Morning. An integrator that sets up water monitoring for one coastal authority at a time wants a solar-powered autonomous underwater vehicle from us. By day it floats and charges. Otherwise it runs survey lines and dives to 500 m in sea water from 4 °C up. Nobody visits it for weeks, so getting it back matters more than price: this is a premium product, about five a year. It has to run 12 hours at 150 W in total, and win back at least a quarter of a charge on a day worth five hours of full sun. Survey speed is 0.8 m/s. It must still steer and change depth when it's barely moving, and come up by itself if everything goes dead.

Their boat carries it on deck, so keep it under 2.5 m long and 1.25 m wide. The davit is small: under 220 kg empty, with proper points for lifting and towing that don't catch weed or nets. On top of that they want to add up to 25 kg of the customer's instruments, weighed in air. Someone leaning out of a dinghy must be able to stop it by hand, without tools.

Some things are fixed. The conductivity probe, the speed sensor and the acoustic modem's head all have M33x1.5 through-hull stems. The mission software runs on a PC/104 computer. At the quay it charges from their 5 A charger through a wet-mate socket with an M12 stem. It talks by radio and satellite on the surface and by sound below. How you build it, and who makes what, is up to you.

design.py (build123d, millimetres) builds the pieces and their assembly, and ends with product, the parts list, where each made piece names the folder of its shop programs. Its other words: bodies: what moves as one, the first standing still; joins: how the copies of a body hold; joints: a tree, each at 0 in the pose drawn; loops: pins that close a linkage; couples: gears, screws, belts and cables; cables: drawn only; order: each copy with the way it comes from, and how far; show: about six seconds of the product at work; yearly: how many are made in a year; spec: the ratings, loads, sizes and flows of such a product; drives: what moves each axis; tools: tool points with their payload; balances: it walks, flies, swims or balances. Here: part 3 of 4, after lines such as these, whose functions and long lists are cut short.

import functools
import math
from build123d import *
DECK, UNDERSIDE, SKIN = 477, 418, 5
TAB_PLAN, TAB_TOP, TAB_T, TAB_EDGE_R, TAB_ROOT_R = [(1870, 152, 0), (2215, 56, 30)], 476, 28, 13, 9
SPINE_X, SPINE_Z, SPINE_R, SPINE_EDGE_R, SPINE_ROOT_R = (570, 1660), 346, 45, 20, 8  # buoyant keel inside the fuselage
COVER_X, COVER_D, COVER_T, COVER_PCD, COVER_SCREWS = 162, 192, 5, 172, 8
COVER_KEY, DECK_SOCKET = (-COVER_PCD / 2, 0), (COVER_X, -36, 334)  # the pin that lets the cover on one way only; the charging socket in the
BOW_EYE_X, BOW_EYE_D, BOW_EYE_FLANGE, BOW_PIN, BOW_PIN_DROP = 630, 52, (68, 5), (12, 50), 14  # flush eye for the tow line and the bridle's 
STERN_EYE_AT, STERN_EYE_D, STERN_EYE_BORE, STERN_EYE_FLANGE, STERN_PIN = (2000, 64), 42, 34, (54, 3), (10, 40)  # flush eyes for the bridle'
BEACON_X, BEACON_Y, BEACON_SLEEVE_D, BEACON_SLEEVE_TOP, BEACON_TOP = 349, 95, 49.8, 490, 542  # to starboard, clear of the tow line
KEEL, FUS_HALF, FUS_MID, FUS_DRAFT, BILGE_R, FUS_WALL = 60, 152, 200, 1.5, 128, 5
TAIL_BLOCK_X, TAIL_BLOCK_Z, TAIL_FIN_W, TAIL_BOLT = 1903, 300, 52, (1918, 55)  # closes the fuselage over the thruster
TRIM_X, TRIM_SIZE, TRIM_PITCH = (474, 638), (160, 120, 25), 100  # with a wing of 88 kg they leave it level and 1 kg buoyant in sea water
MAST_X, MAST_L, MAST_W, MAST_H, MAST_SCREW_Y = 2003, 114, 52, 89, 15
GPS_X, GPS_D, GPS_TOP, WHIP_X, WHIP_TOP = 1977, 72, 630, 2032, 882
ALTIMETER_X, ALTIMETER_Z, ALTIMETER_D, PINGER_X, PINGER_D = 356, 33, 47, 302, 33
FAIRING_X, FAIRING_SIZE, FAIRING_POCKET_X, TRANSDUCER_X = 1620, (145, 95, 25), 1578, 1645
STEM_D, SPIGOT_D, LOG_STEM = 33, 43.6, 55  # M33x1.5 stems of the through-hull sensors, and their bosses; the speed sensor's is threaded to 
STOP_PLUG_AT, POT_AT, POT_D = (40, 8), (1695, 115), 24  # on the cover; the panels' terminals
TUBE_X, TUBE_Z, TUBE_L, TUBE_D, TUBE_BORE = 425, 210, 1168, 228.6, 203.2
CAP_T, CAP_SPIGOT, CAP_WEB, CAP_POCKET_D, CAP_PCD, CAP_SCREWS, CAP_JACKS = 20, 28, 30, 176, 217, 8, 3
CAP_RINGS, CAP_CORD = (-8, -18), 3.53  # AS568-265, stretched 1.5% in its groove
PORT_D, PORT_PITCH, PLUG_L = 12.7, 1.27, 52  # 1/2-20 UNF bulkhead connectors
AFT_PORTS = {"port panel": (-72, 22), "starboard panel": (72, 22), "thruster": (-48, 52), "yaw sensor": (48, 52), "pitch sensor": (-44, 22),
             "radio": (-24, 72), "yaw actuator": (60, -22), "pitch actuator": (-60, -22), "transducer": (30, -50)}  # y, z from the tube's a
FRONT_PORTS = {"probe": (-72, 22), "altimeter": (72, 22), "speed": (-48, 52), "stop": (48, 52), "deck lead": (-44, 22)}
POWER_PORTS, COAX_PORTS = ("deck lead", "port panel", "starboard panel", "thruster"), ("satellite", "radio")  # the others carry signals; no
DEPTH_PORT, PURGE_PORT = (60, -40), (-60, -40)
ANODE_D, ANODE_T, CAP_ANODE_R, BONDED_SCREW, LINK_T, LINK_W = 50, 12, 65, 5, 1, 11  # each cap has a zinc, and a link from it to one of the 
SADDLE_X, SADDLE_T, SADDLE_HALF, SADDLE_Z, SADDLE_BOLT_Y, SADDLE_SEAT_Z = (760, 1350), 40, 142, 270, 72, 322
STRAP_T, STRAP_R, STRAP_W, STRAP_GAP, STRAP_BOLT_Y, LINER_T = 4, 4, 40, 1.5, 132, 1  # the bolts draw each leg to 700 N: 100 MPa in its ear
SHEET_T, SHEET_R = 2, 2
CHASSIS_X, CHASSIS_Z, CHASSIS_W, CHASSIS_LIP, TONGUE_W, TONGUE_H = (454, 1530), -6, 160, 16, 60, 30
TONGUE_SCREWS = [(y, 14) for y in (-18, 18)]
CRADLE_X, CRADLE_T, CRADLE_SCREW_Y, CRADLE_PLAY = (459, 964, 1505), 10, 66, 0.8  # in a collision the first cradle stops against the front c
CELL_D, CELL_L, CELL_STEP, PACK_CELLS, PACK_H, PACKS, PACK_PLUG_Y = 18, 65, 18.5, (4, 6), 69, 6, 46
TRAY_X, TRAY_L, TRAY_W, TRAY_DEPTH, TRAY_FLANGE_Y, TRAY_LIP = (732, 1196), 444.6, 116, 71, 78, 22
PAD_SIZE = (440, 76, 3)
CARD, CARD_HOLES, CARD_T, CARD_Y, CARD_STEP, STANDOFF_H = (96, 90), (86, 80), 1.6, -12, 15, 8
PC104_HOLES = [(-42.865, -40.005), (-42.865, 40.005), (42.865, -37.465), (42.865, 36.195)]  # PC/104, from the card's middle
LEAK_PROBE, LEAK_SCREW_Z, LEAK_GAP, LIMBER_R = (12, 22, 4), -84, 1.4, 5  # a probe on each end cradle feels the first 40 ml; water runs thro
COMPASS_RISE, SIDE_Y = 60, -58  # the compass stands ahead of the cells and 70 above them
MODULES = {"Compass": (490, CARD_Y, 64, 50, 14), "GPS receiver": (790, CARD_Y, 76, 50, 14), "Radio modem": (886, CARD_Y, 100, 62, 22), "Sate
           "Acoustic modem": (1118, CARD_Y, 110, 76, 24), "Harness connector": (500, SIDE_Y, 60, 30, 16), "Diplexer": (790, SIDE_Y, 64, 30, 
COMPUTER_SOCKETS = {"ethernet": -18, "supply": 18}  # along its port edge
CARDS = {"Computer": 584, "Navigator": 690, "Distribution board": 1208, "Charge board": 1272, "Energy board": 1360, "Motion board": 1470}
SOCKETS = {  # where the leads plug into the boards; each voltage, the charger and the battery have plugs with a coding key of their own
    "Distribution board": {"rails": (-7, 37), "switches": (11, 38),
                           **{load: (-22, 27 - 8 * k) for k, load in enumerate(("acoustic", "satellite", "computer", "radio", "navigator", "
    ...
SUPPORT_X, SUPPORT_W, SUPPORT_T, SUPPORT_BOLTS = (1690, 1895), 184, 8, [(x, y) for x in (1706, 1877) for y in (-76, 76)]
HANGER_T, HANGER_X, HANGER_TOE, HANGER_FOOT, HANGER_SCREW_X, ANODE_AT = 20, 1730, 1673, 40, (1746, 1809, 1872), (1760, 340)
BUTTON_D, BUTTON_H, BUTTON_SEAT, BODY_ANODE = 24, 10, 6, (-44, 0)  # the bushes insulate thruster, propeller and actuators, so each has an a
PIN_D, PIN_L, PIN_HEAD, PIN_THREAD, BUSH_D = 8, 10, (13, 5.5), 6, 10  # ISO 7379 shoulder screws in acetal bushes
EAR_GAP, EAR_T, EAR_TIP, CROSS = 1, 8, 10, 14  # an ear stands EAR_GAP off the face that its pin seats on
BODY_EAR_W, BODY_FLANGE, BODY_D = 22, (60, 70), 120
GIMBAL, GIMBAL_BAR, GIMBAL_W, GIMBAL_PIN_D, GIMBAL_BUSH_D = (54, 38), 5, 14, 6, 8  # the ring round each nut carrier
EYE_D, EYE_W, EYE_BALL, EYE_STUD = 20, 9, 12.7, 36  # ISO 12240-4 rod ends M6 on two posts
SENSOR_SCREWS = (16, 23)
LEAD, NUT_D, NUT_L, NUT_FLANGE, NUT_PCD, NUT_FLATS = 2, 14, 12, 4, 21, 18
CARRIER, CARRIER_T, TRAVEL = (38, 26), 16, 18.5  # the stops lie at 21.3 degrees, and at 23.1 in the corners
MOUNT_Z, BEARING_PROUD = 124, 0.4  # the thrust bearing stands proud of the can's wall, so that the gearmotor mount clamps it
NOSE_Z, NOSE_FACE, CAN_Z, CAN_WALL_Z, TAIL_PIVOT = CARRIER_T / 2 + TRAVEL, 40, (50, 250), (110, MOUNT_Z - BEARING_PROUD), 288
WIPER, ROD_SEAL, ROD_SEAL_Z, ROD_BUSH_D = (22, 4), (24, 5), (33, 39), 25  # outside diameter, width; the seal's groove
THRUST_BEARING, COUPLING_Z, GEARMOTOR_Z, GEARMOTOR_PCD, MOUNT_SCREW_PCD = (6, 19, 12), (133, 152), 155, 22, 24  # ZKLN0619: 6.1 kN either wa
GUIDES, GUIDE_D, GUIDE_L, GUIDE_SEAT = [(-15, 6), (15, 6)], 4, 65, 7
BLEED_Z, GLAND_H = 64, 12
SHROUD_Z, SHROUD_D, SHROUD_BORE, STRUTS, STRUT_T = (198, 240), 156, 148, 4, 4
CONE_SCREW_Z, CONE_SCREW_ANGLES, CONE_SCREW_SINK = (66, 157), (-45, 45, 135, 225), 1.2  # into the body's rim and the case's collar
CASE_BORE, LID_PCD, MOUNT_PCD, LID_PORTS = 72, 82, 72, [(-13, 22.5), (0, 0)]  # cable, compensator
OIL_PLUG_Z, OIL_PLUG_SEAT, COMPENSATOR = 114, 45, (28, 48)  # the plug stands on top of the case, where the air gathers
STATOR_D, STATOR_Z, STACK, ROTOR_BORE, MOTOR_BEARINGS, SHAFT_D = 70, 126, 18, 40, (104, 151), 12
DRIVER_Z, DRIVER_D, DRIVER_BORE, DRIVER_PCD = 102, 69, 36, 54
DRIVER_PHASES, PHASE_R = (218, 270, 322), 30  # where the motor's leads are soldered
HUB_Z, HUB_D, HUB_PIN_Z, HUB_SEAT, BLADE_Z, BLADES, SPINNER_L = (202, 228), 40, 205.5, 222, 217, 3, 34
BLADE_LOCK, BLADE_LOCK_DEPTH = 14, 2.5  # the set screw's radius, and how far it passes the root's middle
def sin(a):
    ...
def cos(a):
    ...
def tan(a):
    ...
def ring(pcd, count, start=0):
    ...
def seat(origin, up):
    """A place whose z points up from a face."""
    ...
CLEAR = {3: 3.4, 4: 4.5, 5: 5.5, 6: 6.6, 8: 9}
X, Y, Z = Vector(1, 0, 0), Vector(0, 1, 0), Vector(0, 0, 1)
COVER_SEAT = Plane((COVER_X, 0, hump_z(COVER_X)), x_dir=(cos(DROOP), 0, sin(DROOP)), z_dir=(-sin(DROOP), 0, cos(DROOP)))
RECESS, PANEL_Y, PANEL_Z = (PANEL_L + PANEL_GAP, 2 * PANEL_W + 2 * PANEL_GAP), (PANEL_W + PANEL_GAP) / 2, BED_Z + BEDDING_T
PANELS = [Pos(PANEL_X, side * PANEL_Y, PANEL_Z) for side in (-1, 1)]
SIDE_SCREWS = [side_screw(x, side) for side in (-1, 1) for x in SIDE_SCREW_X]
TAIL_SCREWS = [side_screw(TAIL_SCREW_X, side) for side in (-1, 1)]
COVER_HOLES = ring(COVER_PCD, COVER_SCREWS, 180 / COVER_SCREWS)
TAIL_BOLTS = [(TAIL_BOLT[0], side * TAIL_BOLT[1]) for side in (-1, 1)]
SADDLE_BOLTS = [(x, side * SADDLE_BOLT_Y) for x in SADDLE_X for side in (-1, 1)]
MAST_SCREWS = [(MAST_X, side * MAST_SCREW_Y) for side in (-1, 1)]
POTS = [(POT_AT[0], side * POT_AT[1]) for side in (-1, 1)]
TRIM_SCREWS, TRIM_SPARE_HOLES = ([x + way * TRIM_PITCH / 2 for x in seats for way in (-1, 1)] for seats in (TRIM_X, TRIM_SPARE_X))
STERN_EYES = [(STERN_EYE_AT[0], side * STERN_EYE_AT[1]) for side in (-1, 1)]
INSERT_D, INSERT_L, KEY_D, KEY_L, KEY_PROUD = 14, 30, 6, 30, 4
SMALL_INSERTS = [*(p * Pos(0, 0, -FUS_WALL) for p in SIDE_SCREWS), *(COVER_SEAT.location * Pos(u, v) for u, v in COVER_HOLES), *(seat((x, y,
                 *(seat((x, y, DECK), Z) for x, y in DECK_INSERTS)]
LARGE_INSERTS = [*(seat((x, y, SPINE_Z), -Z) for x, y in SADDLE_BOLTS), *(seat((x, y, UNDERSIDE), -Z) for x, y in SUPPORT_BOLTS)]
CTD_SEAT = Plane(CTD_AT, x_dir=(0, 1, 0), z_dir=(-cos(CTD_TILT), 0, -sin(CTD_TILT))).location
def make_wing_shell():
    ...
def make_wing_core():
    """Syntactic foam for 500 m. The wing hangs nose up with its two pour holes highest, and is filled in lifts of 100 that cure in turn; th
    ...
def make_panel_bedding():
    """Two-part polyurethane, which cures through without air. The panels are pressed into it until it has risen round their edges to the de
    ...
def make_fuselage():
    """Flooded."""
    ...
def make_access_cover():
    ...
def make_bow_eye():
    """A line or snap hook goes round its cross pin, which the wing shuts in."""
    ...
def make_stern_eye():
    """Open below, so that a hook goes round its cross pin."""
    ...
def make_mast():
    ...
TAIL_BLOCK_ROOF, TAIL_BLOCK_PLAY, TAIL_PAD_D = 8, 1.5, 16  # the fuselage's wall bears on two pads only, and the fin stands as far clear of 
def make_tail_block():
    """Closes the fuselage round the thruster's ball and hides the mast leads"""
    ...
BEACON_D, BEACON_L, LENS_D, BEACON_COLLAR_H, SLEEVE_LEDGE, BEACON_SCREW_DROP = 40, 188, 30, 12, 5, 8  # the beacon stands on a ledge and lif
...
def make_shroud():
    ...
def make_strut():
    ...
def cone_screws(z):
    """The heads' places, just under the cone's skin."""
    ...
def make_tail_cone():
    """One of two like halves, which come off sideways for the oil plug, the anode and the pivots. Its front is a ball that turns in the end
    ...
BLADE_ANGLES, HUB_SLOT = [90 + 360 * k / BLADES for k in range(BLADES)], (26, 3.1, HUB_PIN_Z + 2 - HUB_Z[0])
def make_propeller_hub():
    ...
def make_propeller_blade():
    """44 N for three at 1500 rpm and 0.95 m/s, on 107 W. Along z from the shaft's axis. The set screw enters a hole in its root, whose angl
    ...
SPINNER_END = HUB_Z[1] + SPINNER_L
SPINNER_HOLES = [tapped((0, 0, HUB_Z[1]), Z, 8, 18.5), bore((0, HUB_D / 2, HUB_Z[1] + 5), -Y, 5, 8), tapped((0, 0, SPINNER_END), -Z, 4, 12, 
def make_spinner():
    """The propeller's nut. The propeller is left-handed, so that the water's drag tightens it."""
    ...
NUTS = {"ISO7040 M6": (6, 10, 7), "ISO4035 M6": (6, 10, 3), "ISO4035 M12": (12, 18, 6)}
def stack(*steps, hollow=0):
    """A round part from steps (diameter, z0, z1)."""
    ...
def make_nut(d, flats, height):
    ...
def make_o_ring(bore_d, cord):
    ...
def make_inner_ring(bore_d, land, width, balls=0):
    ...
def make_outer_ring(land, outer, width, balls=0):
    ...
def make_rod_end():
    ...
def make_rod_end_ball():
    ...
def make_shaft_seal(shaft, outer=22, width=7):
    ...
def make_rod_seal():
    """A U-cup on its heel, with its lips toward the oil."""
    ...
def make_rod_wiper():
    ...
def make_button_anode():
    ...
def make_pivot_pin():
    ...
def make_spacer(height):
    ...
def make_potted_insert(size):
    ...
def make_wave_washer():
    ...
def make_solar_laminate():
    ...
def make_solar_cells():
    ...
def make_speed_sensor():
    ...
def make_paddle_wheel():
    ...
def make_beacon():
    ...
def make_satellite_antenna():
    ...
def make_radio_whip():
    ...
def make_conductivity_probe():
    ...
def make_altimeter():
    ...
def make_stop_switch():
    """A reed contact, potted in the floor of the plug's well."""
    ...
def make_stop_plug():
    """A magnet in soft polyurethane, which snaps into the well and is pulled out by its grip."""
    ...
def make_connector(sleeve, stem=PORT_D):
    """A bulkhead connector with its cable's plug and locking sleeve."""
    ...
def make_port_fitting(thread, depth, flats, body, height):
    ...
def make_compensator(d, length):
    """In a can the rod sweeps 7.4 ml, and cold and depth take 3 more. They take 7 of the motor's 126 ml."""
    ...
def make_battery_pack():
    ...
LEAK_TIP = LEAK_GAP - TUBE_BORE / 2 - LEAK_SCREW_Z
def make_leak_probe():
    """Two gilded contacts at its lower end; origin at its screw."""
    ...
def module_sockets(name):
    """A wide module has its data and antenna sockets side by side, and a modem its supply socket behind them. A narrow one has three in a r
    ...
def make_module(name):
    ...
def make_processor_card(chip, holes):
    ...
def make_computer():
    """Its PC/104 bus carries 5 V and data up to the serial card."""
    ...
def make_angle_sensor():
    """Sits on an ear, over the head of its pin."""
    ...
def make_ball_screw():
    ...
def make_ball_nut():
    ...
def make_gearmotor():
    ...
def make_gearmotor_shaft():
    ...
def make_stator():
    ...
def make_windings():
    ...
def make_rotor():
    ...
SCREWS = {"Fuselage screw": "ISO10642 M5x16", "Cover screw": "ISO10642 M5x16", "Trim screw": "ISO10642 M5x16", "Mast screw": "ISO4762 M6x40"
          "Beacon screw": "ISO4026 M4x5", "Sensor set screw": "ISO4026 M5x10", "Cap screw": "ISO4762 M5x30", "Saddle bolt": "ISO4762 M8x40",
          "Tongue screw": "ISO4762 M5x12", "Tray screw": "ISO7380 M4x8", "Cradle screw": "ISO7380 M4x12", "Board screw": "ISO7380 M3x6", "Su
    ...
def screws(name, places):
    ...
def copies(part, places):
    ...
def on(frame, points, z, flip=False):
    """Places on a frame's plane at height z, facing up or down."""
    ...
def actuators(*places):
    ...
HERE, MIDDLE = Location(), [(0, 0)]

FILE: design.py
COVER, MAST = COVER_SEAT.location, Pos(MAST_X, 0, TAB_TOP)
TUBE = Plane((TUBE_X, 0, TUBE_Z), x_dir=Y, z_dir=X).location
SADDLES = [Pos(x, 0, 0) * ACROSS.location for x in SADDLE_X]
LEAK_PROBES = {f"{end} leak": Pos(x + CRADLE_T / 2, 0, LEAK_SCREW_Z) * ACROSS.location for end, x in zip(("fore", "aft"), CRADLE_X[::2])}
CARD_TOP, UPPER_CARD = STANDOFF_H + CARD_T, STANDOFF_H + CARD_T + CARD_STEP
STACKED = CARD_POSTS["Computer"] + CARD_POSTS["Navigator"]
EYES = dict(zip(ACTUATORS, actuators(seat((0, 0, TAIL_PIVOT), Y))))
PIVOTS = [PIVOT * seat(way * CROSS, way) for way in (Z, -Z, Y, -Y)]
GIMBAL_BUSHES = actuators(*(seat(way * CARRIER[1] / 2, way) for way in (Y, -Y)), *(seat(way * LUG_EAR, -way) for way in (X, -X)))
SENSORS = [PIVOT * Plane((0, 0, EAR_OUT), x_dir=-X, z_dir=Z).location, PIVOT * Plane((0, -EAR_OUT, 0), x_dir=X, z_dir=-Y).location]
GEARMOTORS = actuators(Location((0, 0, GEARMOTOR_Z), (180, 0, 0)))
TAIL_SEATS = {name: actuators(seat(out * CAN_FLAT + Z * TAIL_PORT_Z, out)) for name, out in TAIL_PORTS.items()}
BUTTONS = [*actuators(seat((0, CAN_FLAT, CAN_ANODE_Z), Y)), *on(THRUSTER, [BODY_ANODE], BODY_FLANGE[0], True), THRUSTER * Pos(0, 0, SPINNER_END)]
ANTENNA_FEET, ANTENNA_PLUG_L = on(HERE, [(GPS_X, 0), (WHIP_X, 0)], TAB_TOP + MAST_H - 18), 16

CONNECTORS = {"Bulkhead connector": POWER_PORTS, "Coaxial connector": COAX_PORTS, "Signal connector": [name for name in (*FRONT_PORTS, *AFT_PORTS) if name not in POWER_PORTS + COAX_PORTS]}
BLOCK_SCREWS = [seat((x, -d / 2, BLOCK_SCREW_Z), -Y) for x, d in BLOCK_SOCKETS]
ANODES = [seat((ANODE_AT[0], -HANGER_T / 2, ANODE_AT[1]), -Y), *(cap * Pos(*CAP_ANODE, CAP_T + LINK_T) for cap in (FRONT_CAP, AFT_CAP))]


def port(cap, at):
    return cap * Pos(at[0] if cap is AFT_CAP else -at[0], at[1], CAP_T)


def named_port(name):
    return port(AFT_CAP, AFT_PORTS[name]) if name in AFT_PORTS else port(FRONT_CAP, FRONT_PORTS.get(name, DEPTH_PORT))


def card(name, z=STANDOFF_H):
    return CHASSIS * Pos(CARDS[name], CARD_Y, z)


def module_seat(name):
    return CHASSIS * Pos(*MODULES[name][:2], STANDOFF_H + COMPASS_RISE * (name == "Compass"))


def module(name):
    return module_seat(name) * make_module(name)


if __name__ == "__main__":
    assembly = Compound(children=[
        HERE * make_wing_shell(),  # Wing shell-1
        HERE * make_wing_core(),  # Wing core-1
        *copies(make_potted_insert(5), SMALL_INSERTS),  # Small insert
        *copies(make_potted_insert(8), LARGE_INSERTS),  # Large insert
        Pos(BOW_EYE_X, 0, SPINE_Z) * make_bow_eye(),  # Bow eye-1
        seat((BOW_EYE_X, -BOW_PIN[1] / 2, DECK - BOW_PIN_DROP), Y) * stack((BOW_PIN[0], 0, BOW_PIN[1])),  # Bow pin-1
        *copies(make_stern_eye(), on(HERE, STERN_EYES, TAB_TOP - TAB_T)),  # Stern eye
        *copies(stack((STERN_PIN[0], 0, STERN_PIN[1])), [seat((x, y - STERN_PIN[1] / 2, TAB_TOP - TAB_T / 2), Y) for x, y in STERN_EYES]),  # Stern pin
        COVER * Pos(*COVER_KEY, KEY_PROUD - KEY_L) * stack((KEY_D, 0, KEY_L)),  # Cover key-1
        HERE * make_panel_bedding(),  # Panel bedding-1
        *copies(make_solar_laminate(), PANELS),  # Solar laminate
        *copies(make_solar_cells(), PANELS),  # Solar cells
        *copies(stack((POT_D, -20, 0)), on(HERE, POTS, PANEL_Z)),  # Terminal pot
        COVER * make_access_cover(),  # Access cover-1
        *screws("Cover screw", on(COVER, COVER_HOLES, COVER_T)),  # Cover screw
        COVER * Pos(0, 0, COVER_T) * make_speed_sensor(),  # Speed sensor-1
        COVER * Location((0, 0, COVER_T - 5), (90, 0, 0)) * make_paddle_wheel(),  # Paddle wheel-1
        COVER * Pos(*STOP_PLUG_AT, COVER_T) * make_stop_switch(),  # Stop switch-1
        COVER * Pos(*STOP_PLUG_AT, COVER_T) * make_stop_plug(),  # Stop plug-1
        HERE * make_socket_shelf(),  # Socket shelf-1
        Pos(DECK_SOCKET) * make_connector(20, stem=12),  # Deck socket-1
        *copies(make_nut(*NUTS["ISO4035 M12"]), on(COVER, [STOP_PLUG_AT], 0, True) + on(HERE, [(GPS_X, 0), (WHIP_X, 0)], TAB_TOP + MAST_H - 8, True) + [Pos(DECK_SOCKET) * seat((0, 0, -SHELF_T), -Z)]),  # Thin nut
        *copies(make_nut(STEM_D, 40, 6), [COVER * Pos(0, 0, -6), CTD_SEAT * Pos(0, 0, -CTD_MOUNT_L - 6), Pos(TRANSDUCER_X, 0, FAIRING_TOP)]),  # Stem nut
        Pos(BEACON_X, BEACON_Y, BEACON_SLEEVE_TOP - SLEEVE_L) * make_beacon_sleeve(),  # Beacon sleeve-1
        Pos(BEACON_X, BEACON_Y, BEACON_SLEEVE_TOP) * make_beacon(),  # Beacon-1
        Pos(BEACON_X, BEACON_Y, BEACON_SLEEVE_TOP - BEACON_COLLAR_H) * make_beacon_collar(),  # Beacon collar-1
        *screws("Beacon screw", [seat((BEACON_X + BEACON_D / 2 + 5, BEACON_Y, BEACON_SLEEVE_TOP - BEACON_SCREW_DROP), X)]),  # Beacon screw
        MAST * make_mast(),  # Mast-1
        *copies(stack((7, -14, 0), hollow=6), on(HERE, MAST_SCREWS, TAB_TOP, True)),  # Mast insert
        *copies(stack((12, 0, 1.6), hollow=6.4), on(HERE, MAST_SCREWS, TAB_TOP - TAB_T, True)),  # Mast washer
        *screws("Mast screw", on(HERE, MAST_SCREWS, TAB_TOP - TAB_T - 1.6, True)),  # Mast screw
        Pos(GPS_X, 0, TAB_TOP + MAST_H) * make_satellite_antenna(),  # Satellite antenna-1
        Pos(WHIP_X, 0, TAB_TOP + MAST_H) * make_radio_whip(),  # Radio whip-1
        *copies(stack((11, -ANTENNA_PLUG_L, 0), (8, 0, 6)), ANTENNA_FEET),  # Antenna plug
        HERE * make_tail_block(),  # Tail block-1
        *screws("Block screw", on(HERE, TAIL_BOLTS, UNDERSIDE - TAIL_BLOCK_ROOF, True)),  # Block screw
        *copies(stack((6, -8, 0), hollow=5), [p * Pos(0, 0, -FUS_WALL - 0.4) for p in TAIL_SCREWS] + [p * Pos(0, 0, BLOCK_WALL - 0.4) for p in BLOCK_SCREWS]),  # Heat-set insert
        HERE * make_fuselage(),  # Fuselage-1
        *screws("Fuselage screw", SIDE_SCREWS + TAIL_SCREWS),  # Fuselage screw
        CTD_SEAT * make_probe_mount(),  # Probe mount-1
        CTD_SEAT * make_conductivity_probe(),  # Conductivity probe-1
        HERE * make_sensor_block(),  # Sensor block-1
        Pos(ALTIMETER_X, 0, ALTIMETER_Z) * make_altimeter(),  # Altimeter-1
        Pos(PINGER_X, 0, PINGER_Z) * stack((PINGER_D, 0, 100)),  # Pinger-1
        *screws("Sensor set screw", [p * Pos(0, 0, 10) for p in BLOCK_SCREWS]),  # Sensor set screw
        HERE * make_transducer_fairing(),  # Transducer fairing-1
        Pos(TRANSDUCER_X, 0, 0) * stack((TRANSDUCER_D, *TRANSDUCER_Z), (STEM_D, TRANSDUCER_Z[1], FAIRING_TOP + 10)),  # Acoustic transducer-1
        *copies(make_trim_weight(), [Pos(x, 0, KEEL + FUS_WALL) for x in TRIM_X]),  # Trim weight
        *screws("Trim screw", on(HERE, [(x, 0) for x in TRIM_SCREWS], KEEL, True)),  # Trim screw
        *copies(make_saddle(), SADDLES),  # Saddle
        *copies(stack((24, 0, 2), hollow=8.4), on(HERE, SADDLE_BOLTS, SADDLE_SEAT_Z, True)),  # Saddle washer
        *screws("Saddle bolt", on(HERE, SADDLE_BOLTS, SADDLE_SEAT_Z - 2, True)),  # Saddle bolt
        *copies(make_strap(), SADDLES),  # Strap
        *copies(make_strap_liner(), SADDLES),  # Strap liner
        *screws("Strap bolt", on(HERE, [(x, side * STRAP_BOLT_Y) for x in SADDLE_X for side in (-1, 1)], TUBE_Z + STRAP_EAR - STRAP_T, True)),  # Strap bolt
        TUBE * make_pressure_tube(),  # Pressure tube-1
        FRONT_CAP * make_front_cap(),  # Front cap-1
        AFT_CAP * make_aft_cap(),  # Aft cap-1
        *copies(make_o_ring(2 * CAP_GROOVES[0][2], CAP_CORD), [cap * Pos(0, 0, z) for cap in (FRONT_CAP, AFT_CAP) for z in CAP_RINGS]),  # Cap O-ring
        *copies(make_bonding_link(), [cap * Pos(0, 0, CAP_T) for cap in (FRONT_CAP, AFT_CAP)]),  # Bonding link
        *screws("Cap screw", [cap * Pos(*at, CAP_T + LINK_T * (k == BONDED_SCREW)) for cap in (FRONT_CAP, AFT_CAP) for k, at in enumerate(CAP_BOLTS)]),  # Cap screw
        *copies(make_connector(20), map(named_port, CONNECTORS["Bulkhead connector"])),  # Bulkhead connector
        *copies(make_connector(18), map(named_port, CONNECTORS["Signal connector"])),  # Signal connector
        *copies(make_connector(15), map(named_port, CONNECTORS["Coaxial connector"])),  # Coaxial connector
        port(FRONT_CAP, DEPTH_PORT) * make_port_fitting(PORT_D, 19, 22, 20, 30),  # Depth sensor-1
        port(FRONT_CAP, PURGE_PORT) * make_port_fitting(PORT_D, 14, 19, 12, 12),  # Purge plug-1
        CHASSIS * make_chassis(),  # Chassis-1
        *screws("Tongue screw", on(AFT_CAP, TONGUE_SCREWS, CAP_FLOOR - SHEET_T, True)),  # Tongue screw
        *copies(make_cradle(), [Pos(x, 0, 0) * ACROSS.location for x in CRADLE_X]),  # Cradle
        *screws("Cradle screw", on(CHASSIS, CRADLE_SCREWS, SHEET_T)),  # Cradle screw
        *copies(make_leak_probe(), LEAK_PROBES.values()),  # Leak probe
        *screws("Leak probe screw", [p * Pos(0, 0, LEAK_PROBE[2]) for p in LEAK_PROBES.values()]),  # Leak probe screw
        *copies(make_battery_tray(), [CHASSIS * Pos(x, 0, -TRAY_DEPTH - SHEET_T) for x in TRAY_X]),  # Battery tray
        *copies(stack((5.4, -0.9, 0), (7.9, 0, 2), hollow=4), on(CHASSIS, TRAY_BOLTS, -SHEET_T, True)),  # Clinch nut
        *screws("Tray screw", on(CHASSIS, TRAY_BOLTS, SHEET_T)),  # Tray screw
        *copies(make_battery_pack(), [CHASSIS * Pos(x, 0, -TRAY_DEPTH) for x in PACK_X]),  # Battery pack
        *copies(make_battery_pad(), [CHASSIS * Pos(x, 0, -PAD_SIZE[2]) for x in TRAY_X]),  # Battery pad
        *copies(stack((4.2, 0, STANDOFF_H), hollow=3), on(CHASSIS, POSTS, 0)),  # Standoff
        *copies(make_spacer(CARD_STEP), on(CHASSIS, STACKED, CARD_TOP)),  # Card spacer
        *copies(make_spacer(COMPASS_RISE), on(CHASSIS, MODULE_POSTS["Compass"], STANDOFF_H)),  # Compass spacer
        *screws("Board screw", [CHASSIS * Pos(*p, CARD_TOP + (CARD_STEP + CARD_T) * (p in STACKED) + COMPASS_RISE * (p in MODULE_POSTS["Compass"])) for p in POSTS]),  # Board screw
        card("Computer") * make_computer(),  # Computer-1
        card("Computer", UPPER_CARD) * make_processor_card(18, PC104_HOLES),  # Serial card-1
        card("Navigator") * make_processor_card(24, HOLE_PATTERNS["Navigator"]),  # Navigator-1
        card("Navigator", UPPER_CARD) * make_navigator_card(),  # Navigator card-1
        card("Distribution board") * make_distribution_board(),  # Distribution board-1
        card("Charge board") * make_charge_board(),  # Charge board-1
        card("Energy board") * make_energy_board(),  # Energy board-1
        card("Motion board") * make_motion_board(),  # Motion board-1
        module("Compass"),  # Compass-1
        module("GPS receiver"),  # GPS receiver-1
        module("Radio modem"),  # Radio modem-1
        module("Satellite modem"),  # Satellite modem-1
        module("Acoustic modem"),  # Acoustic modem-1
        module("Harness connector"),  # Harness connector-1
        module("Diplexer"),  # Diplexer-1
        Pos(0, 0, SUPPORT_Z) * make_support_plate(),  # Support plate-1
        *screws("Support bolt", on(HERE, SUPPORT_BOLTS, SUPPORT_Z, True)),  # Support bolt
        PIVOT * make_hanger(),  # Hanger-1
        *screws("Hanger screw", on(HERE, [(x, 0) for x in HANGER_SCREW_X], UNDERSIDE)),  # Hanger screw
        *copies(stack((ANODE_D, 0, ANODE_T), hollow=CLEAR[6]), ANODES),  # Anode
        *screws("Anode screw", [p * Pos(0, 0, ANODE_T) for p in ANODES]),  # Anode screw
        *copies(make_button_anode(), BUTTONS),  # Button anode
        *screws("Button screw", [p * Pos(0, 0, BUTTON_SEAT) for p in BUTTONS]),  # Button screw
        EYES["yaw"] * Pos(0, 0, -EYE_W / 2 - POST_L["yaw"]) * make_yaw_post(),  # Yaw post-1
        EYES["pitch"] * Pos(0, 0, -EYE_W / 2 - POST_L["pitch"]) * make_pitch_post(),  # Pitch post-1
        *screws("Yaw post screw", on(EYES["yaw"], MIDDLE, EYE_W / 2)),  # Yaw post screw
        *screws("Pitch post screw", on(EYES["pitch"], MIDDLE, EYE_W / 2)),  # Pitch post screw
        *copies(make_rod_end_ball(), EYES.values()),  # Rod end ball
        *copies(make_rod_end(), actuators(Pos(0, 0, TAIL_PIVOT))),  # Rod end
        *copies(make_nut(*NUTS["ISO4035 M6"]), actuators(Pos(0, 0, TAIL_FACE))),  # Jam nut
        PIVOT * make_cross(),  # Cross-1
        THRUSTER * make_thruster_body(),  # Thruster body-1
        *copies(make_actuator_lug(), actuators(HERE)),  # Actuator lug
        *screws("Body lug screw", on(THRUSTER, LUG_SCREWS, LUG_HEAD_Z)),  # Body lug screw
        *copies(make_pivot_bush(), PIVOTS),  # Pivot bush
        *copies(make_pivot_pin(), PIVOTS),  # Pivot pin
        *copies(make_angle_sensor(), SENSORS),  # Angle sensor
        *copies(stack((8, 0, 2.5)), [p * Pos(0, 0, PIN_L + PIN_HEAD[1]) for p in PIVOTS[::3]]),  # Sensor magnet
        *screws("Sensor screw", [p * Pos(x, 0, 3) for p in SENSORS for x in SENSOR_SCREWS]),  # Sensor screw
        *copies(make_gimbal_ring(), actuators(HERE)),  # Gimbal ring
        *copies(make_gimbal_bush(), GIMBAL_BUSHES),  # Gimbal bush
        *copies(stack((GIMBAL_PIN_D, 0, 24)), actuators(*[seat(way * (GIMBAL[0] / 2 - GIMBAL_BAR), way) for way in (X, -X)])),  # Lug pin
        *screws("Lug set screw", actuators(*on(HERE, LUG_LOCKS, LUG_TIP))),  # Lug set screw
        *copies(stack((GIMBAL_PIN_D, 0, TRUNNION_L)), actuators(seat((0, -TRUNNION_L / 2, 0), Y))),  # Trunnion
        *copies(make_nut_carrier(), actuators(HERE)),  # Nut carrier
        *copies(make_push_rod(), actuators(HERE)),  # Push rod
        *copies(make_ball_nut(), actuators(HERE)),  # Ball nut
        *screws("Nut screw", actuators(*on(HERE, NUT_SCREWS, NUT_Z + NUT_FLANGE))),  # Nut screw
        *copies(make_ball_screw(), actuators(HERE)),  # Ball screw
        *copies(make_actuator_nose(), actuators(HERE)),  # Actuator nose
        *copies(stack((GUIDE_D, 0, GUIDE_L)), actuators(*on(HERE, GUIDES, NOSE_FACE + GUIDE_SEAT - GUIDE_L))),  # Guide pin
        *copies(make_rod_wiper(), actuators(Pos(0, 0, WIPER_END - WIPER[1]))),  # Rod wiper
        *copies(make_rod_seal(), actuators(Pos(0, 0, ROD_SEAL_Z[0]))),  # Rod seal
        *copies(make_rod_bush(), actuators(HERE)),  # Rod bush
        *copies(make_inner_ring(THRUST_BEARING[0], 12, THRUST_BEARING[2], balls=3), actuators(Pos(0, 0, BEARING_Z))),  # Screw bearing inner ring
        *copies(make_outer_ring(12, *THRUST_BEARING[1:], balls=3), actuators(Pos(0, 0, BEARING_Z))),  # Screw bearing outer ring
        *copies(make_nut(*NUTS["ISO7040 M6"]), actuators(Pos(0, 0, MOUNT_Z))),  # Lock nut
        *copies(make_actuator_can(), actuators(HERE)),  # Actuator can
        *copies(make_gearmotor(), GEARMOTORS),  # Gearmotor
        *copies(make_gearmotor_shaft(), GEARMOTORS),  # Gearmotor shaft
        *copies(make_gearmotor_mount(), actuators(HERE)),  # Gearmotor mount
        *screws("Gearmotor screw", actuators(*on(HERE, GEARMOTOR_SCREWS, MOUNT_HEAD_Z, True))),  # Gearmotor screw
        *screws("Mount screw", actuators(*on(HERE, MOUNT_TIES, CAN_WALL_Z[0], True))),  # Mount screw
        *copies(make_coupling(), actuators(HERE)),  # Coupling
        *screws("Coupling screw", actuators(seat((6.5, 0, COUPLING_SCREW_Z), X))),  # Coupling screw
        *copies(make_actuator_tail(), actuators(HERE)),  # Actuator tail
        *copies(make_o_ring(27.5, 1.5), actuators(*[Pos(0, 0, z) for z in CAN_RINGS])),  # Can O-ring
        *screws("Can screw", actuators(*on(HERE, CAN_SCREWS, NOSE_FACE, True), *on(HERE, CAN_SCREWS, TAIL_FACE))),  # Can screw
        *copies(make_compensator(30, 54), TAIL_SEATS["compensator"]),  # Can compensator
        *copies(make_port_fitting(5, 5, 8, 7, 4), actuators(seat((0, CAN_FLAT, BLEED_Z), Y))),  # Bleed screw
        *copies(make_port_fitting(8, 8, 12, 9, GLAND_H), TAIL_SEATS["lead"] + on(THRUSTER, LID_PORTS[:1], LID_Z, True)),  # Penetrator
        THRUSTER * make_motor_case(),  # Motor case-1
        THRUSTER * make_shroud(),  # Shroud-1
        *copies(make_strut(), [THRUSTER * Rot(0, 0, 360 * k / STRUTS) * Plane.XZ.offset(-STRUT_T / 2).location for k in range(STRUTS)]),  # Strut
        THRUSTER * Pos(0, 0, STATOR_Z) * make_stator(),  # Stator-1
        THRUSTER * Pos(0, 0, STATOR_Z) * make_windings(),  # Windings-1
        THRUSTER * Pos(0, 0, STATOR_Z) * make_rotor(),  # Rotor-1
        THRUSTER * make_propeller_shaft(),  # Propeller shaft-1
        *copies(make_inner_ring(SHAFT_D, 17.1, 8, balls=2.6), [THRUSTER * Pos(0, 0, z) for z in MOTOR_BEARINGS]),  # Motor bearing inner ring
        *copies(make_outer_ring(17.1, 28, 8, balls=2.6), [THRUSTER * Pos(0, 0, z) for z in MOTOR_BEARINGS]),  # Motor bearing outer ring
        THRUSTER * Pos(0, 0, SPRING_Z) * make_wave_washer(),  # Wave washer-1
        THRUSTER * Location((0, 0, SEAL_Z + 7), (180, 0, 0)) * make_shaft_seal(SHAFT_D),  # Shaft seal-1
        THRUSTER * make_motor_lid(),  # Motor lid-1
        THRUSTER * Pos(0, 0, LID_RING_Z) * make_o_ring(68, 2),  # Lid O-ring-1
        *screws("Lid screw", on(THRUSTER, LID_SCREWS, LID_Z + 4.5, True)),  # Lid screw
        *copies(make_spacer(DRIVER_Z - LID_IN_Z), on(THRUSTER, DRIVER_POSTS, LID_IN_Z)),  # Driver spacer
        THRUSTER * Pos(0, 0, DRIVER_Z) * make_thruster_driver(),  # Thruster driver-1
        *screws("Driver screw", on(THRUSTER, DRIVER_POSTS, DRIVER_Z + CARD_T)),  # Driver screw
        *copies(make_port_fitting(8, 8, 12, 9, 4), TAIL_SEATS["fill"] + [THRUSTER * seat((0, OIL_PLUG_SEAT, OIL_PLUG_Z), Y)]),  # Fill plug
        *copies(make_compensator(*COMPENSATOR), on(THRUSTER, LID_PORTS[1:], LID_Z, True)),  # Compensator
        *screws("Motor screw", on(THRUSTER, MOUNT_SCREWS, BODY_FLANGE[0], True)),  # Motor screw
        *copies(make_tail_cone(), [THRUSTER, THRUSTER * Rot(0, 0, 180)]),  # Tail cone
        *screws("Cone post screw", [THRUSTER * p for p in cone_screws(CONE_SCREW_Z[0])]),  # Cone post screw
        *screws("Cone screw", [THRUSTER * p for p in cone_screws(CONE_SCREW_Z[1])]),  # Cone screw
        THRUSTER * seat((-10, 0, HUB_PIN_Z), X) * stack((3, 0, 20)),  # Propeller pin-1
        THRUSTER * make_propeller_hub(),  # Propeller hub-1
        *copies(make_propeller_blade(), [THRUSTER * Plane((0, 0, BLADE_Z), x_dir=(-sin(a), cos(a), 0), z_dir=(cos(a), sin(a), 0)).location for a in BLADE_ANGLES]),  # Propeller blade

        *screws("Blade screw", on(THRUSTER, ring(2 * BLADE_LOCK, BLADES, BLADE_ANGLES[0]), BLADE_Z - BLADE_LOCK_DEPTH + 12)),  # Blade screw
        THRUSTER * make_spinner(),  # Spinner-1
    ])


def named(piece, *numbers):
    return [f"{piece}-{n}" for n in numbers]


def first(piece, count, skip=0):
    return named(piece, *range(skip + 1, skip + count + 1))


def point(frame, x=0, y=0, z=0):
    return (frame * Pos(x, y, z)).position


def way(frame, direction):
    return point(frame, *direction) - frame.position


def xyz(v):
    return [round(c, 4) for c in v]


def put(names, direction=None, travel=60, **more):
    return {"put": [names] if isinstance(names, str) else names, **({"from": xyz(direction), "travel": travel} if direction else {}), **more}


def group(name, *steps):
    return {"group": name, "steps": list(steps)}


def made(material, finish, **more):
    return {"material": material, "finish": finish, **more}


def bought(name, material, finish, grams, *threads, **more):
    """threads: (male, diameter, pitch, z from, z to) on the piece's axis, or with x and y after them."""
    listed = [{"male": male, "d": d, "pitch": pitch, "from": [*(at or (0, 0)), z0], "to": [*(at or (0, 0)), z1]} for male, d, pitch, z0, z1, *at in threads]
    return {"bought": name, "material": material, "finish": finish, "grams": grams, **({"threads": listed} if listed else {}), **more}


ALLOY, SHEET, STAINLESS, ACETAL, ANODISED, YELLOW = "aluminium 6061-T6", "aluminium 5052-H32", "stainless steel 316", "acetal (POM)", "#33373b anodised aluminium", "#f2b90f paint"
FOAM_DENSITY, CORE_LITRES, BEDDING_LITRES = 0.62, 98, 3.44  # the whole room in the shell, and in the panels' recess
MADE = {
    "Wing shell": made("PVC", YELLOW), "Fuselage": made("PVC", YELLOW),
    "Access cover": made(ACETAL, "white plastic"), "Mast": made("PA12", YELLOW), "Tail block": made("PA12", YELLOW), "Beacon sleeve": made(ALLOY, ANODISED),
    "Beacon collar": made(ACETAL, "black plastic"), "Socket shelf": made("PA12", "black plastic"), "Strap liner": made("rubber EPDM", "black rubber"),
    "Probe mount": made("PA12", "black plastic"), "Transducer fairing": made("PA12", "#34383a plastic"), "Sensor block": made("PA12", "black plastic"), "Trim weight": made(STAINLESS, "stainless steel"),
    "Saddle": made(ACETAL, "black plastic"), "Strap": made(STAINLESS, "stainless steel"), "Pressure tube": made(ALLOY, ANODISED), "Front cap": made(ALLOY, ANODISED), "Aft cap": made(ALLOY, ANODISED),
    "Chassis": made(SHEET, "aluminium"), "Battery tray": made(SHEET, "aluminium"), "Cradle": made(ACETAL, "white plastic"), "Battery pad": made("foam", "black foam"),
    **{name: made("FR4", "green") for name in SOCKETS},
    **{name: made(ALLOY, ANODISED) for name in ("Support plate", "Hanger", "Thruster body", "Actuator lug", "Gimbal ring", "Nut carrier", "Actuator nose", "Actuator can", "Actuator tail", "Gearmotor mount",
                                                "Motor case", "Motor lid", "Shroud", "Strut", "Propeller hub")},
    **{name: made(STAINLESS, "stainless steel") for name in ("Cross", "Yaw post", "Pitch post", "Push rod", "Bonding link", "Bow eye", "Stern eye")}, **{name: made(ACETAL, "white plastic") for name in ("Pivot bush", "Gimbal bush", "Rod bush")},
    "Coupling": made("brass C360", "brass"), "Tail cone": made("PA12", "#4b4e55 plastic"), "Propeller blade": made("PA12", "black plastic"),
    "Propeller shaft": made(STAINLESS, "stainless steel", threads=[{"male": True, "d": 8, "pitch": 1.25, "from": [0, 0, SHAFT_GROOVES[0][1]], "to": [0, 0, SHAFT_END]}]),
    "Spinner": made(ALLOY, ANODISED, threads=[{"male": False, "d": 8, "pitch": 1.25, "from": [0, 0, HUB_Z[1]], "to": [0, 0, HUB_Z[1] + SPINNER_HOLES[0]["thread"]]}])}
PANEL, MOTOR = "solar laminate 85 W 18 V, 36 monocrystalline cells, 1190 x 530, with potted terminal", "frameless brushless motor 70 x 18, bore 40, 1.25 N m, sensorless, 32 V winding"
GEARMOTOR, BALL_SCREW = "planetary gear motor 28 mm, 12 V, 220 rpm, 0.2 N m, with encoder", "stainless ball screw and nut 8 x 2, 1.3 kN, ends machined to order"
ROD_END = "marine rod end M6, ISO 12240-4, stainless, PTFE lined, 4 kN"
LOG, ENCODER = "paddle-wheel speed sensor, through-hull M33x1.5, 5 V", "absolute magnetic angle encoder 12 bit, 5 V, potted"
THRUST_UNIT = "axial angular contact ball bearing ZKLN0619, double direction, 6 x 19 x 12, 6.1 kN static"
KEY_SWITCH = "magnetic key switch M12 with potted reed contact, 100 V 0.5 A, 500 m"
STEEL = ("stainless steel 316", "stainless steel")
BOUGHT = {
    **{name: {"bought": size, "material": STAINLESS, "finish": "stainless steel"} for name, size in {**SCREWS, "Thin nut": "ISO4035 M12", "Lock nut": "ISO7040 M6", "Mast washer": "ISO7089 M6", "Lug pin": "ISO2338 6x24", "Trunnion": "ISO2338 6x36",
                                                                                                      "Bow pin": "ISO2338 12x50", "Stern pin": "ISO2338 10x40", "Propeller pin": "ISO2338 3x20", "Guide pin": "ISO2338 4x65", "Cover key": "ISO2338 6x30", "Jam nut": "ISO4035 M6"}.items()},
    **{name: {"bought": size} for name, size in {"Mast insert": "INSERT M6x14", "Heat-set insert": "INSERT M5x8", "Clinch nut": "CLINCH M4", "Standoff": "STANDOFF M3x8",
                                                 "Motor bearing inner ring": "BEARING 6001", "Motor bearing outer ring": "BEARING 6001"}.items()},
    **{name: {"bought": size, "material": "rubber NBR"} for name, size in {"Cap O-ring": "ORING 196.44x3.53", "Can O-ring": "ORING 27.5x1.5", "Lid O-ring": "ORING 68x2"}.items()},
    "Wing core": bought("pourable syntactic foam, epoxy resin with glass microspheres, 0.62 kg/l, 500 m", "epoxy resin", "white plastic", round(FOAM_DENSITY * CORE_LITRES * 1000)),
    "Small insert": bought("blind potted insert M5, 14 x 30, stainless", *STEEL, 31, (False, 5, 0.8, 0, -27)), "Large insert": bought("blind potted insert M8, 14 x 30, stainless", *STEEL, 25, (False, 8, 1.25, 0, -27)),
    "Solar laminate": bought(PANEL, "glass", "#d5dbe2 plastic", 5600), "Solar cells": bought(PANEL, "silicon", "#272f45 plastic", 500),
    "Terminal pot": bought(PANEL, "polyurethane", "black plastic", 14),
    "Panel bedding": bought("two-part polyurethane potting resin, 40 Shore A, 1.2 kg/l", "polyurethane rubber", "grey rubber", round(1200 * BEDDING_LITRES)),
    "Speed sensor": bought(LOG, ACETAL, "white plastic", 90, (True, STEM_D, 1.5, 0, -LOG_STEM)), "Paddle wheel": bought(LOG, ACETAL, "black plastic", 4),
    "Stop switch": bought(KEY_SWITCH, ACETAL, "black plastic", 8, (True, 12, 1.75, 0, -22)), "Stop plug": bought(KEY_SWITCH, "samarium cobalt in polyurethane", "black plastic", 6),
    "Deck socket": bought("wet-mate socket M12 with dummy plug, two 10 A contacts and Ethernet", "neoprene on stainless steel", "black plastic", 75, (True, 12, 1.75, 0, -19)),
    "Antenna plug": bought("coaxial plug 50 ohm, 3 GHz, 500 m, moulded on its lead", "neoprene on stainless steel", "black plastic", 7, (True, 8, 0.75, 0, 6)),
    "Stem nut": bought("through-hull lock nut M33x1.5", "PA6-GF30", "black plastic", 5, (False, STEM_D, 1.5, 0, 6)),
    "Beacon": bought("VHF radio beacon with xenon flasher and its own cells, 500 m", "aluminium and polycarbonate", "#e3c9a0 plastic", 620),
    "Satellite antenna": bought("GPS and Iridium antenna with coaxial socket, 500 m", "epoxy", "#4a3c38 plastic", 120, (True, 12, 1.75, 0, -18), (False, 8, 0.75, -18, -10)),
    "Radio whip": bought("900 MHz whip antenna with coaxial socket, 500 m", "glass fibre", "black plastic", 90, (True, 12, 1.75, 0, -18), (False, 8, 0.75, -18, -10)),
    "Conductivity probe": bought("conductivity, temperature and depth probe, 12 V, RS-232, stem M33x1.5", "urethane and titanium", "#ead9c6 plastic", 700, (True, STEM_D, 1.5, 0, -40)),
    "Altimeter": bought("acoustic altimeter 200 kHz, 100 m, 12 V, RS-232", ACETAL, "black plastic", 580), "Pinger": bought("locating pinger 37.5 kHz with its own cell", "aluminium", "orange paint", 190),
    "Acoustic transducer": bought("acoustic modem transducer 22 to 27 kHz, stem M33x1.5", "urethane and ceramic", "black plastic", 650, (True, STEM_D, 1.5, FAIRING_TOP - 10, FAIRING_TOP + 10)),
    **{name: bought(f"{kind}, 1/2-20 with O-ring, keyed plug and sleeve", "neoprene on stainless steel", "black plastic", grams, (True, PORT_D, PORT_PITCH, 0, -19)) for name, kind, grams in (
        ("Bulkhead connector", "wet-mate power bulkhead connector, 10 A", 75), ("Signal connector", "wet-mate signal bulkhead connector, eight contacts, 5 A", 65),
        ("Coaxial connector", "coaxial bulkhead connector 50 ohm, 3 GHz, 500 m", 55))},
    "Depth sensor": bought("pressure transducer 60 bar, 1/2-20 with O-ring, RS-232", *STEEL, 90, (True, PORT_D, PORT_PITCH, 0, -19)),
    "Purge plug": bought("purge and relief plug 1/2-20 with O-ring", *STEEL, 32, (True, PORT_D, PORT_PITCH, 0, -14)),
    "Battery pack": bought("lithium-ion battery pack 8S3P, 24 cells 18650, 32 V 170 Wh, with 1.5 A fuse, protection, balancer and thermistor", "lithium-ion cells", "#2f62b0 plastic", 1190),
    "Leak probe": bought("water leak probe with two gold contacts, potted, 5 V", "epoxy", "black plastic", 2),
    "Card spacer": bought("PC/104 stacking spacer M3 x 15, brass", "brass", "brass", 3.3, (True, 3, 0.5, 0, -6), (False, 3, 0.5, CARD_STEP, CARD_STEP - 6)),
    "Compass spacer": bought("board spacer M3 x 60 with stud, brass", "brass", "brass", 13, (True, 3, 0.5, 0, -6), (False, 3, 0.5, COMPASS_RISE, COMPASS_RISE - 6)),
    "Driver spacer": bought("board spacer M3 x 10 with stud, brass", "brass", "brass", 2.3, (True, 3, 0.5, 0, -6), (False, 3, 0.5, 10, 4)),
    "Computer": bought("PC/104 single-board computer with Ethernet, 5 V 3 W", "FR4", "green", 110), "Serial card": bought("PC/104 eight-port serial card, 5 V 0.5 W", "FR4", "green", 80),
    "Navigator": bought("32-bit controller card with flash card, 5 V 0.3 W", "FR4", "green", 70),
    "Compass": bought("compass module with pitch and roll, 5 V, RS-232", "aluminium", "aluminium", 45), "GPS receiver": bought("GPS receiver module, 5 V, RS-232", "aluminium", "aluminium", 40),
    "Radio modem": bought("900 MHz radio modem, 12 V, RS-232", "aluminium", "aluminium", 140), "Satellite modem": bought("Iridium modem, 5 V, RS-232", "aluminium", "aluminium", 340),
    "Acoustic modem": bought("acoustic modem electronics, 24 V, RS-232", "aluminium", "aluminium", 260),
    "Diplexer": bought("GPS and Iridium diplexer 50 ohm, 50 dB between its ports", "aluminium", "aluminium", 50),
    "Harness connector": bought("keyed and latched harness connector, 30 ways, 9 A, with mounting plate", "PA6-GF30", "white plastic", 30),
    "Saddle washer": bought("large washer ISO 7093, 8.4 x 24 x 2, stainless A4", *STEEL, 6.3), "Anode": bought("zinc anode 50 x 12", "zinc", "zinc", 165), "Button anode": bought("zinc button anode 24 x 10", "zinc", "zinc", 26),
    "Pivot pin": bought("shoulder screw 8 x 10, M6, ISO 7379, stainless A4", *STEEL, 11.5, (True, PIN_THREAD, 1, -2.5, -11)),
    "Angle sensor": bought(ENCODER, "epoxy", "black plastic", 12), "Sensor magnet": bought(ENCODER, "samarium cobalt", "nickel", 1),
    "Ball screw": bought(BALL_SCREW, "stainless steel 420", "bright steel", 29, (True, 6, 1, MOUNT_Z - 1, MOUNT_Z + 8)),
    "Screw bearing inner ring": bought(THRUST_UNIT, "bearing steel 100Cr6", "bright steel", 8), "Screw bearing outer ring": bought(THRUST_UNIT, "bearing steel 100Cr6", "bright steel", 14),
    "Ball nut": bought(BALL_SCREW, "stainless steel 420", "grey steel", 19),
    "Rod end": bought(ROD_END, *STEEL, 14, (True, 6, 1, -EYE_STUD, -14)), "Rod end ball": bought(ROD_END, *STEEL, 5.4),
    "Rod seal": bought("hydraulic rod seal 16 x 24 x 5, polyurethane u-cup, 400 bar", "polyurethane 93 shore a", "blue", 1.2), "Rod wiper": bought("press-in rod wiper 16 x 22 x 4, nbr", "rubber NBR", "black rubber", 1),
    "Shaft seal": bought("rotary shaft seal 12 x 22 x 7, type A, nbr", "rubber NBR", "black rubber", 4.1),
    "Gearmotor": bought(GEARMOTOR, "steel and zinc", "steel", 165, *[(False, 3, 0.5, 0, -5, x, y) for x, y in GEARMOTOR_SCREWS]), "Gearmotor shaft": bought(GEARMOTOR, "steel C45", "steel", 5.3),
    "Penetrator": bought("potted cable penetrator M8x1 with O-ring, 10 A", *STEEL, 10, (True, 8, 1, 0, -8)), "Fill plug": bought("oil plug M8x1 with O-ring", *STEEL, 6, (True, 8, 1, 0, -8)),
    "Bleed screw": bought("bleed screw M5 with O-ring", *STEEL, 2.4, (True, 5, 0.8, 0, -5)),
    "Can compensator": bought("sprung bladder oil compensator 20 ml, 0.3 bar, M8x1 with O-ring", "acetal and nitrile", "black plastic", 45, (True, 8, 1, 0, -8)),
    "Compensator": bought("sprung bladder oil compensator 15 ml, 0.3 bar, M8x1 with O-ring", "acetal and nitrile", "black plastic", 36, (True, 8, 1, 0, -8)),
    "Stator": bought(MOTOR, "laminated silicon steel", "steel", 161), "Windings": bought(MOTOR, "copper, potted", "copper", 110), "Rotor": bought(MOTOR, "steel ring with neodymium magnets", "nickel", 113),
    "Wave washer": bought("wave spring washer for bearing 6001, 27.6 x 23 x 0.3, 40 N", "spring steel", "bright steel", 0.4, flexible=True)}


def actuator(k, axis):
    """Bodies, joins, joints and assembly of one steering actuator."""
    frame, n = ACTUATORS[axis], k + 1
    one = lambda *pieces: [f"{piece}-{n}" for piece in pieces]
    some = lambda piece, count: first(piece, count, k * count)
    bushes, pins, locks = some("Gimbal bush", 4), some("Lug pin", 2), some("Lug set screw", 2)
    guides, rings, can_screws = some("Guide pin", 2), some("Can O-ring", 2), some("Can screw", 8)
    inner, outer, trunnion, rod, mount = one("Screw bearing inner ring", "Screw bearing outer ring", "Trunnion", "Push rod", "Gearmotor mount")
    gimbal, lug, carrier, nut, screw, nose, can, tail, shaft = one("Gimbal ring", "Actuator lug", "Nut carrier", "Ball nut", "Ball screw", "Actuator nose", "Actuator can", "Actuator tail", "Gearmotor shaft")
    side, out, fore = (way(frame, v) for v in (X, Y, Z))
    at, post = xyz(frame.position), f"{axis.capitalize()} post"
    bodies = {f"{axis} gimbal": [gimbal, *bushes],
              f"{axis} nut": [carrier, rod, nut, *some("Nut screw", 4), trunnion],
              f"{axis} can": [can, nose, tail, mount, outer, *guides, *rings, *can_screws, *some("Gearmotor screw", 4), *some("Mount screw", 2),
                              *one("Gearmotor", "Rod seal", "Rod wiper", "Rod bush", "Penetrator", "Fill plug", "Can compensator", "Bleed screw", "Button anode", "Button screw", "Rod end", "Jam nut")],
              f"{axis} screw": [screw, shaft, inner, *one("Lock nut", "Coupling", "Coupling screw")]}
    joins = [[name, host, "press"] for names, host in ((bushes, gimbal), ([trunnion], carrier), (guides + one("Rod bush", "Rod wiper"), nose)) for name in names]
    joints = [{"name": f"{axis} nut tilt", "type": "hinge", "on": "thruster", "moves": f"{axis} gimbal", "at": at, "axis": xyz(side)},
              {"name": f"{axis} nut swivel", "type": "hinge", "on": f"{axis} gimbal", "moves": f"{axis} nut", "at": at, "axis": xyz(out)},
              {"name": f"{axis} stroke", "type": "slide", "on": f"{axis} nut", "moves": f"{axis} can", "at": at, "axis": xyz(fore), "range": [-TRAVEL, TRAVEL]},
              {"name": f"{axis} gearmotor", "type": "hinge", "on": f"{axis} can", "moves": f"{axis} screw", "at": xyz(point(frame, z=CAN_ANODE_Z)), "axis": xyz(fore)}]
    steps = [
        group(f"{axis} gimbal", put(gimbal), *(put(bush, path=[xyz(out * s * 10), xyz(fore * 30)]) for bush, s in zip(bushes, (-1, 1))), put(bushes[2], side, 20), put(bushes[3], -side, 20)),
        group(f"{axis} rod", put([screw, nut]), put(rod, -fore), put(some("Nut screw", 4), fore)),  # the nut never leaves its screw
        group(f"{axis} nose", put(nose), put(one("Rod seal"), fore), put(one("Rod bush"), fore), put(one("Rod wiper"), -fore), put(rings[0], fore), put(guides, -fore, 100)),
        group(f"{axis} motor", put(one("Gearmotor", "Gearmotor shaft")), put(one("Coupling"), -fore), put(one("Coupling screw"), side), put(mount, -fore), put(some("Gearmotor screw", 4), -fore)),
        group(f"{axis} eye", put(one("Rod end", "Rod end ball")), put(one("Jam nut"), -fore)),
        group(f"{axis} tail", put(tail), put(rings[1], -fore), put(one("Penetrator"), -side), put(one("Fill plug"), side), put(one("Can compensator"), out)),
        group(f"{axis} actuator", put(can), put(one("Bleed screw", "Button anode"), out), put(one("Button screw"), out), put(f"@{axis} rod", -fore, 100),
              put([outer, inner], fore, 150), put(one("Lock nut"), fore, 140), put(f"@{axis} motor", fore, 140),  # a key through the box spanner holds the tang
              put(some("Mount screw", 2), -fore, 150), put(f"@{axis} nose", -fore, 80), put(can_screws[:4], -fore), put(f"@{axis} tail", fore), put(can_screws[4:], fore), put(f"@{axis} eye", fore),
              put(carrier, -fore), put(f"@{axis} gimbal", -fore), put(trunnion, out, 40))]
    fitting = [put(f"@{axis} actuator", out, 100), put(pins[0], side, 25), put(pins[1], -side, 25), put(locks, fore, 15), put(f"{post}-1", fore), put(f"{post} screw-1", out, 70)]
    return {"bodies": bodies, "joins": joins, "joints": joints, "steps": steps, "fitting": fitting, "on thruster": [lug, *pins, *locks],
            "loop": {"between": [f"{axis} can", "hull"], "type": "ball", "at": xyz(EYES[axis].position), "axis": xyz(out)},
            "couple": {"follows": f"{axis} gearmotor", "drive": f"{axis} stroke", "ratio": 360 / LEAD, "between": [screw, nut], "unit": True}}


STEERING = [actuator(k, axis) for k, axis in enumerate(ACTUATORS)]


def lead(d, *corners, body="hull", finish="black rubber", bend=4):
    """A cable through corners, each rounded to bend diameters. A corner may name its body: (body, point)."""
    owners, points = zip(*[(c[0], Vector(c[1])) if isinstance(c, tuple) and isinstance(c[0], str) else (body, Vector(c)) for c in corners])
    ways = [(b - a).normalized() for a, b in zip(points, points[1:])]
    through = [(owners[0], points[0], ways[0])]
    for owner, corner, before, after in zip(owners[1:], points[1:], ways, ways[1:]):
        reach = bend * d * tan(before.get_angle(after) / 2)
        through += [(owner, corner - before * reach, before), (owner, corner + after * reach, after)] if reach > 1 else [(owner, corner, after)]
    through.append((owners[-1], points[-1], ways[-1]))
    return {"d": d, "finish": finish, "through": [[owner, xyz(p), xyz(w)] for owner, p, w in through]}


def wet(name, run=28):
    """The last two corners of a lead that plugs into a cap."""
    return point(named_port(name), z=PLUG_L + run), point(named_port(name), z=PLUG_L)


def dry(name, lane):
    """The first corners of a lead from a cap, up to its lane over the boards. The front cap's leads come by way of the harness connector."""
    if name not in AFT_PORTS:
        return socket("Harness connector", 2, lane)[::-1]
    y, z = AFT_PORTS[name]
    start, clear = (point(named_port(name), z=-depth) for depth in (19, 53))
    if z < 0:  # climbs past the end of the chassis
        return start, clear, Vector(clear.X, math.copysign(max(abs(y), 52), y), TUBE_Z + lane)
    return start, clear, Vector(clear.X - 40, y * 0.8, TUBE_Z + lane)


def socket(unit, name, lane):
    """The last corners of a lead that drops from its lane into a socket. On a bought unit, name is the socket's number or place."""
    if unit in MODULES:
        top = point(module_seat(unit), *module_sockets(unit)[name], MODULES[unit][4])
    elif unit == "Serial card":
        top = point(card("Computer", UPPER_CARD), *name, CARD_T + 10)
    elif unit == "Computer":  # its sockets face to port
        out, mouth = (point(card(unit), COMPUTER_SOCKETS[name], -CARD[1] / 2 - run, CARD_T + 5) for run in (14, 0))
        return Vector(out.X, out.Y, TUBE_Z + lane), out, mouth
    else:
        top = point(card("Navigator", UPPER_CARD) if unit == "Navigator card" else card(unit), *SOCKETS[unit][name], CARD_T + 7)
    return Vector(top.X, top.Y, TUBE_Z + lane), top


def cap_loop(d, name):
    """A lead of the front cap hangs in a loop in its pocket. It is plugged in at the tube's mouth, with the cap held 150 off."""
    start, down, up = point(named_port(name), z=-19), TUBE_X + 18, TUBE_X + 24
    return lead(d, start, (down, start.Y, start.Z), (down, 25, TUBE_Z - 70), (up, -25, TUBE_Z - 70), (up, SIDE_Y, TUBE_Z + 40), *socket("Harness connector", 0, 40), finish="grey plastic")


def inboard(d, name, unit, plug, lane, finish="grey plastic"):
    return lead(d, *dry(name, lane), *socket(unit, plug, lane), finish=finish)


def jumper(d, a, b, lane, finish="grey plastic"):
    return lead(d, *socket(*a, lane)[::-1], *socket(*b, lane), finish=finish)


def leak_lead(name, lane):
    """Climbs behind its cradle, past the edge of the chassis."""
    top, side = point(LEAK_PROBES[name], 0, LEAK_TIP + LEAK_PROBE[1], LEAK_PROBE[2] / 2), -CHASSIS_W / 2 - 6
    climb = [(top.X, y, TUBE_Z + z) for y, z in ((0, -60), (side, -30), (side, 30), (SIDE_Y - 8, lane))]
    return lead(2, top, *climb, *socket("Energy board", name, lane), finish="grey plastic")


def actuator_leads(axis):
    """The wet lead, and the turn of it in the can that lets the tail come off."""
    frame, can, low = ACTUATORS[axis], f"{axis} can", GEARMOTOR_Z + 79
    mouth = -CAN_FLAT - GLAND_H
    turn = [(0, 2.5, low), (0, 12, low), (11, 7, low), (11, -8, low), (-TAIL_WAY, -12, low), (-TAIL_WAY, 0, low), (-TAIL_WAY, 0, CAN_Z[1] + 1), (8 - CAN_FLAT, 0, TAIL_PORT_Z)]
    return (lead(5, *((can, point(frame, x, 0, TAIL_PORT_Z)) for x in (mouth, mouth - 48)), *wet(f"{axis} actuator", 24)),
            lead(1.8, *(point(frame, *p) for p in turn), body=can, finish=RED, bend=3))


def phase_lead(start):
    """Half a turn of slack, so that it is soldered with the lid outside the case."""
    low, high, steps = DRIVER_Z + CARD_T, STATOR_Z - 5, 6
    turn = [(start + 30 * k, low + 5.6 + (high - low - 11.2) * k / steps) for k in range(steps + 1)]
    return lead(1.8, *(point(THRUSTER, PHASE_R * cos(a), PHASE_R * sin(a), z) for a, z in ((start, low), *turn, (turn[-1][0], high))), body="thruster", finish=RED, bend=3)


def mast_lead(x, y, name):
    top, drop = Vector(x, 0, TAB_TOP + MAST_H - 18 - ANTENNA_PLUG_L), GPS_X + (3 if x > GPS_X else -3)
    across = [(x, 0, TAB_TOP + 37), (drop, 0, TAB_TOP + 22)] if x > GPS_X else [(drop, 0, TAB_TOP + 22)]
    low = 382 if x > GPS_X else 390
    return lead(4, top, *across, (drop, 0, low), (TAIL_BLOCK_X + 20, 0, low), (SUPPORT_X[1], y, low), (wet(name)[0].X, y, low), *wet(name))


BUS_Z, RED = TUBE_Z + CHASSIS_Z - TRAY_DEPTH + PACK_H + 8, "red plastic"
POLES = [(-2, RED), (2, "black plastic")]  # the packs are wired in parallel, plug to plug
# Rails: two 18 V 4.7 A panels in series, or a 5 A deck charger, which has a 7 A fuse and switches the panels off -> charge board (on without battery or processor; off at 32.9 V,
#   or while the energy processor holds it for a pack's thermistor; 10 A fuse) -> energy board -> 32 V battery (twelve protected packs with a 1.5 A fuse each, on a bus of 2.5 mm2; 10 A main fuse).
#   32 V 6 A through the drive relay, a soft start and a 7 A fuse -> thruster driver -> three phases of the motor (sensorless; speed and current on the same cable to the motion board).
#   12 V 3 A behind the same relay -> motion board -> two H-bridges -> yaw and pitch gearmotors (0.7 A rated, limited to 1.4 A; encoders on the same leads).
#   5 V 3 A, 12 V 2 A and 24 V 1 A -> distribution board -> a switch, a resettable fuse and a lead for each load: computer (and by its bus the serial card) and Iridium modem on 5 V;
#   radio, navigator card, probe and altimeter on 12 V; acoustic modem on 24 V. The energy processor sheds them one by one, navigator and Iridium last; the rails stop under 25 V and return at 27 V.
#   Compass, receiver, depth and speed sensor take 5 V from the navigator card, and encoders and angle sensors from the motion board, each through a resettable fuse.
#   Two leak probes and a pack's thermistor -> energy processor; on water the computer ends the dive and calls.
#   Antennas: 50 ohm all the way; a diplexer parts GPS and Iridium.
# Stop circuit: the plug in the access cover is a magnet over a potted reed contact, so no contact is wet. It feeds the relay's coil, in series with the energy processor's
#   watchdog transistor, and enables the converters: pulled, it stops the drives and switches the vehicle off, while charging goes on.
CABLES = [
    *(lead(5, (x, y, PANEL_Z - 20), (x, y, SPINE_Z), wet(name, 30)[0] + Z * 50, *wet(name, 30)) for (x, y), name in zip(POTS, ("port panel", "starboard panel"))),
    mast_lead(GPS_X, 16, "satellite"), mast_lead(WHIP_X, -16, "radio"), *actuator_leads("yaw"), *actuator_leads("pitch"),
    lead(6, ("thruster", point(THRUSTER, *LID_PORTS[0], LID_Z - GLAND_H)), ("thruster", point(THRUSTER, *LID_PORTS[0], 44)), ("thruster", point(THRUSTER, -27, 27, 16)), point(THRUSTER, -30, 30, -50), point(THRUSTER, -62, 62, -125), point(THRUSTER, -48, 17, -210), *wet("thruster")),
    lead(3, point(SENSORS[0], 0, 10, 9), point(SENSORS[0], 0, 10, 9) + way(SENSORS[0], Y) * 14, point(THRUSTER, -24, 50, -60), point(THRUSTER, -24, 72, -275), point(THRUSTER, 48, 72, -292), *wet("yaw sensor")),
    lead(3, ("thruster", point(SENSORS[1], -10, 0, 9)), ("thruster", point(SENSORS[1], -22, 0, 9)), point(THRUSTER, -50, -20, -75), point(THRUSTER, -66, 10, -140), point(THRUSTER, -44, -13, -210), *wet("pitch sensor")),
    # The fuselage's and the cover's leads lie in service loops: they are plugged in with the fuselage 300 down or the cover off.
    lead(5, (TRANSDUCER_X, 0, FAIRING_TOP + 10), (TRANSDUCER_X, 0, 128), (1700, -50, 132), (1850, -50, 132), (1850, 50, 132), (1740, 50, 132), *wet("transducer")),
    lead(5, point(CTD_SEAT, z=-170), point(CTD_SEAT, z=-215), (235, -50, 170), (140, -72, 170), wet("probe", 213)[0], wet("probe")[1]),
    lead(5, (ALTIMETER_X, 0, ALTIMETER_Z + 160), (ALTIMETER_X, 0, 218), (270, 10, 215), (235, 50, 170), (140, 72, 170), wet("altimeter", 213)[0], wet("altimeter")[1]),
    lead(4, point(COVER, z=COVER_T - LOG_STEM), point(COVER, z=-75), (200, -26, 280), (200, -26, 205), (120, -48, 205), wet("speed", 233)[0], wet("speed")[1]),
    lead(4, point(COVER, *STOP_PLUG_AT, COVER_T - 22), point(COVER, *STOP_PLUG_AT, -26), (200, 22, 360), (200, 26, 205), (120, 48, 205), wet("stop", 233)[0], wet("stop")[1]),
    lead(6, Vector(DECK_SOCKET) - Z * 19, (*DECK_SOCKET[:2], wet("deck lead")[0].Z), *wet("deck lead", 90)),
    *(cap_loop(3 if name in POWER_PORTS else 2, name) for name in (*FRONT_PORTS, "depth")),
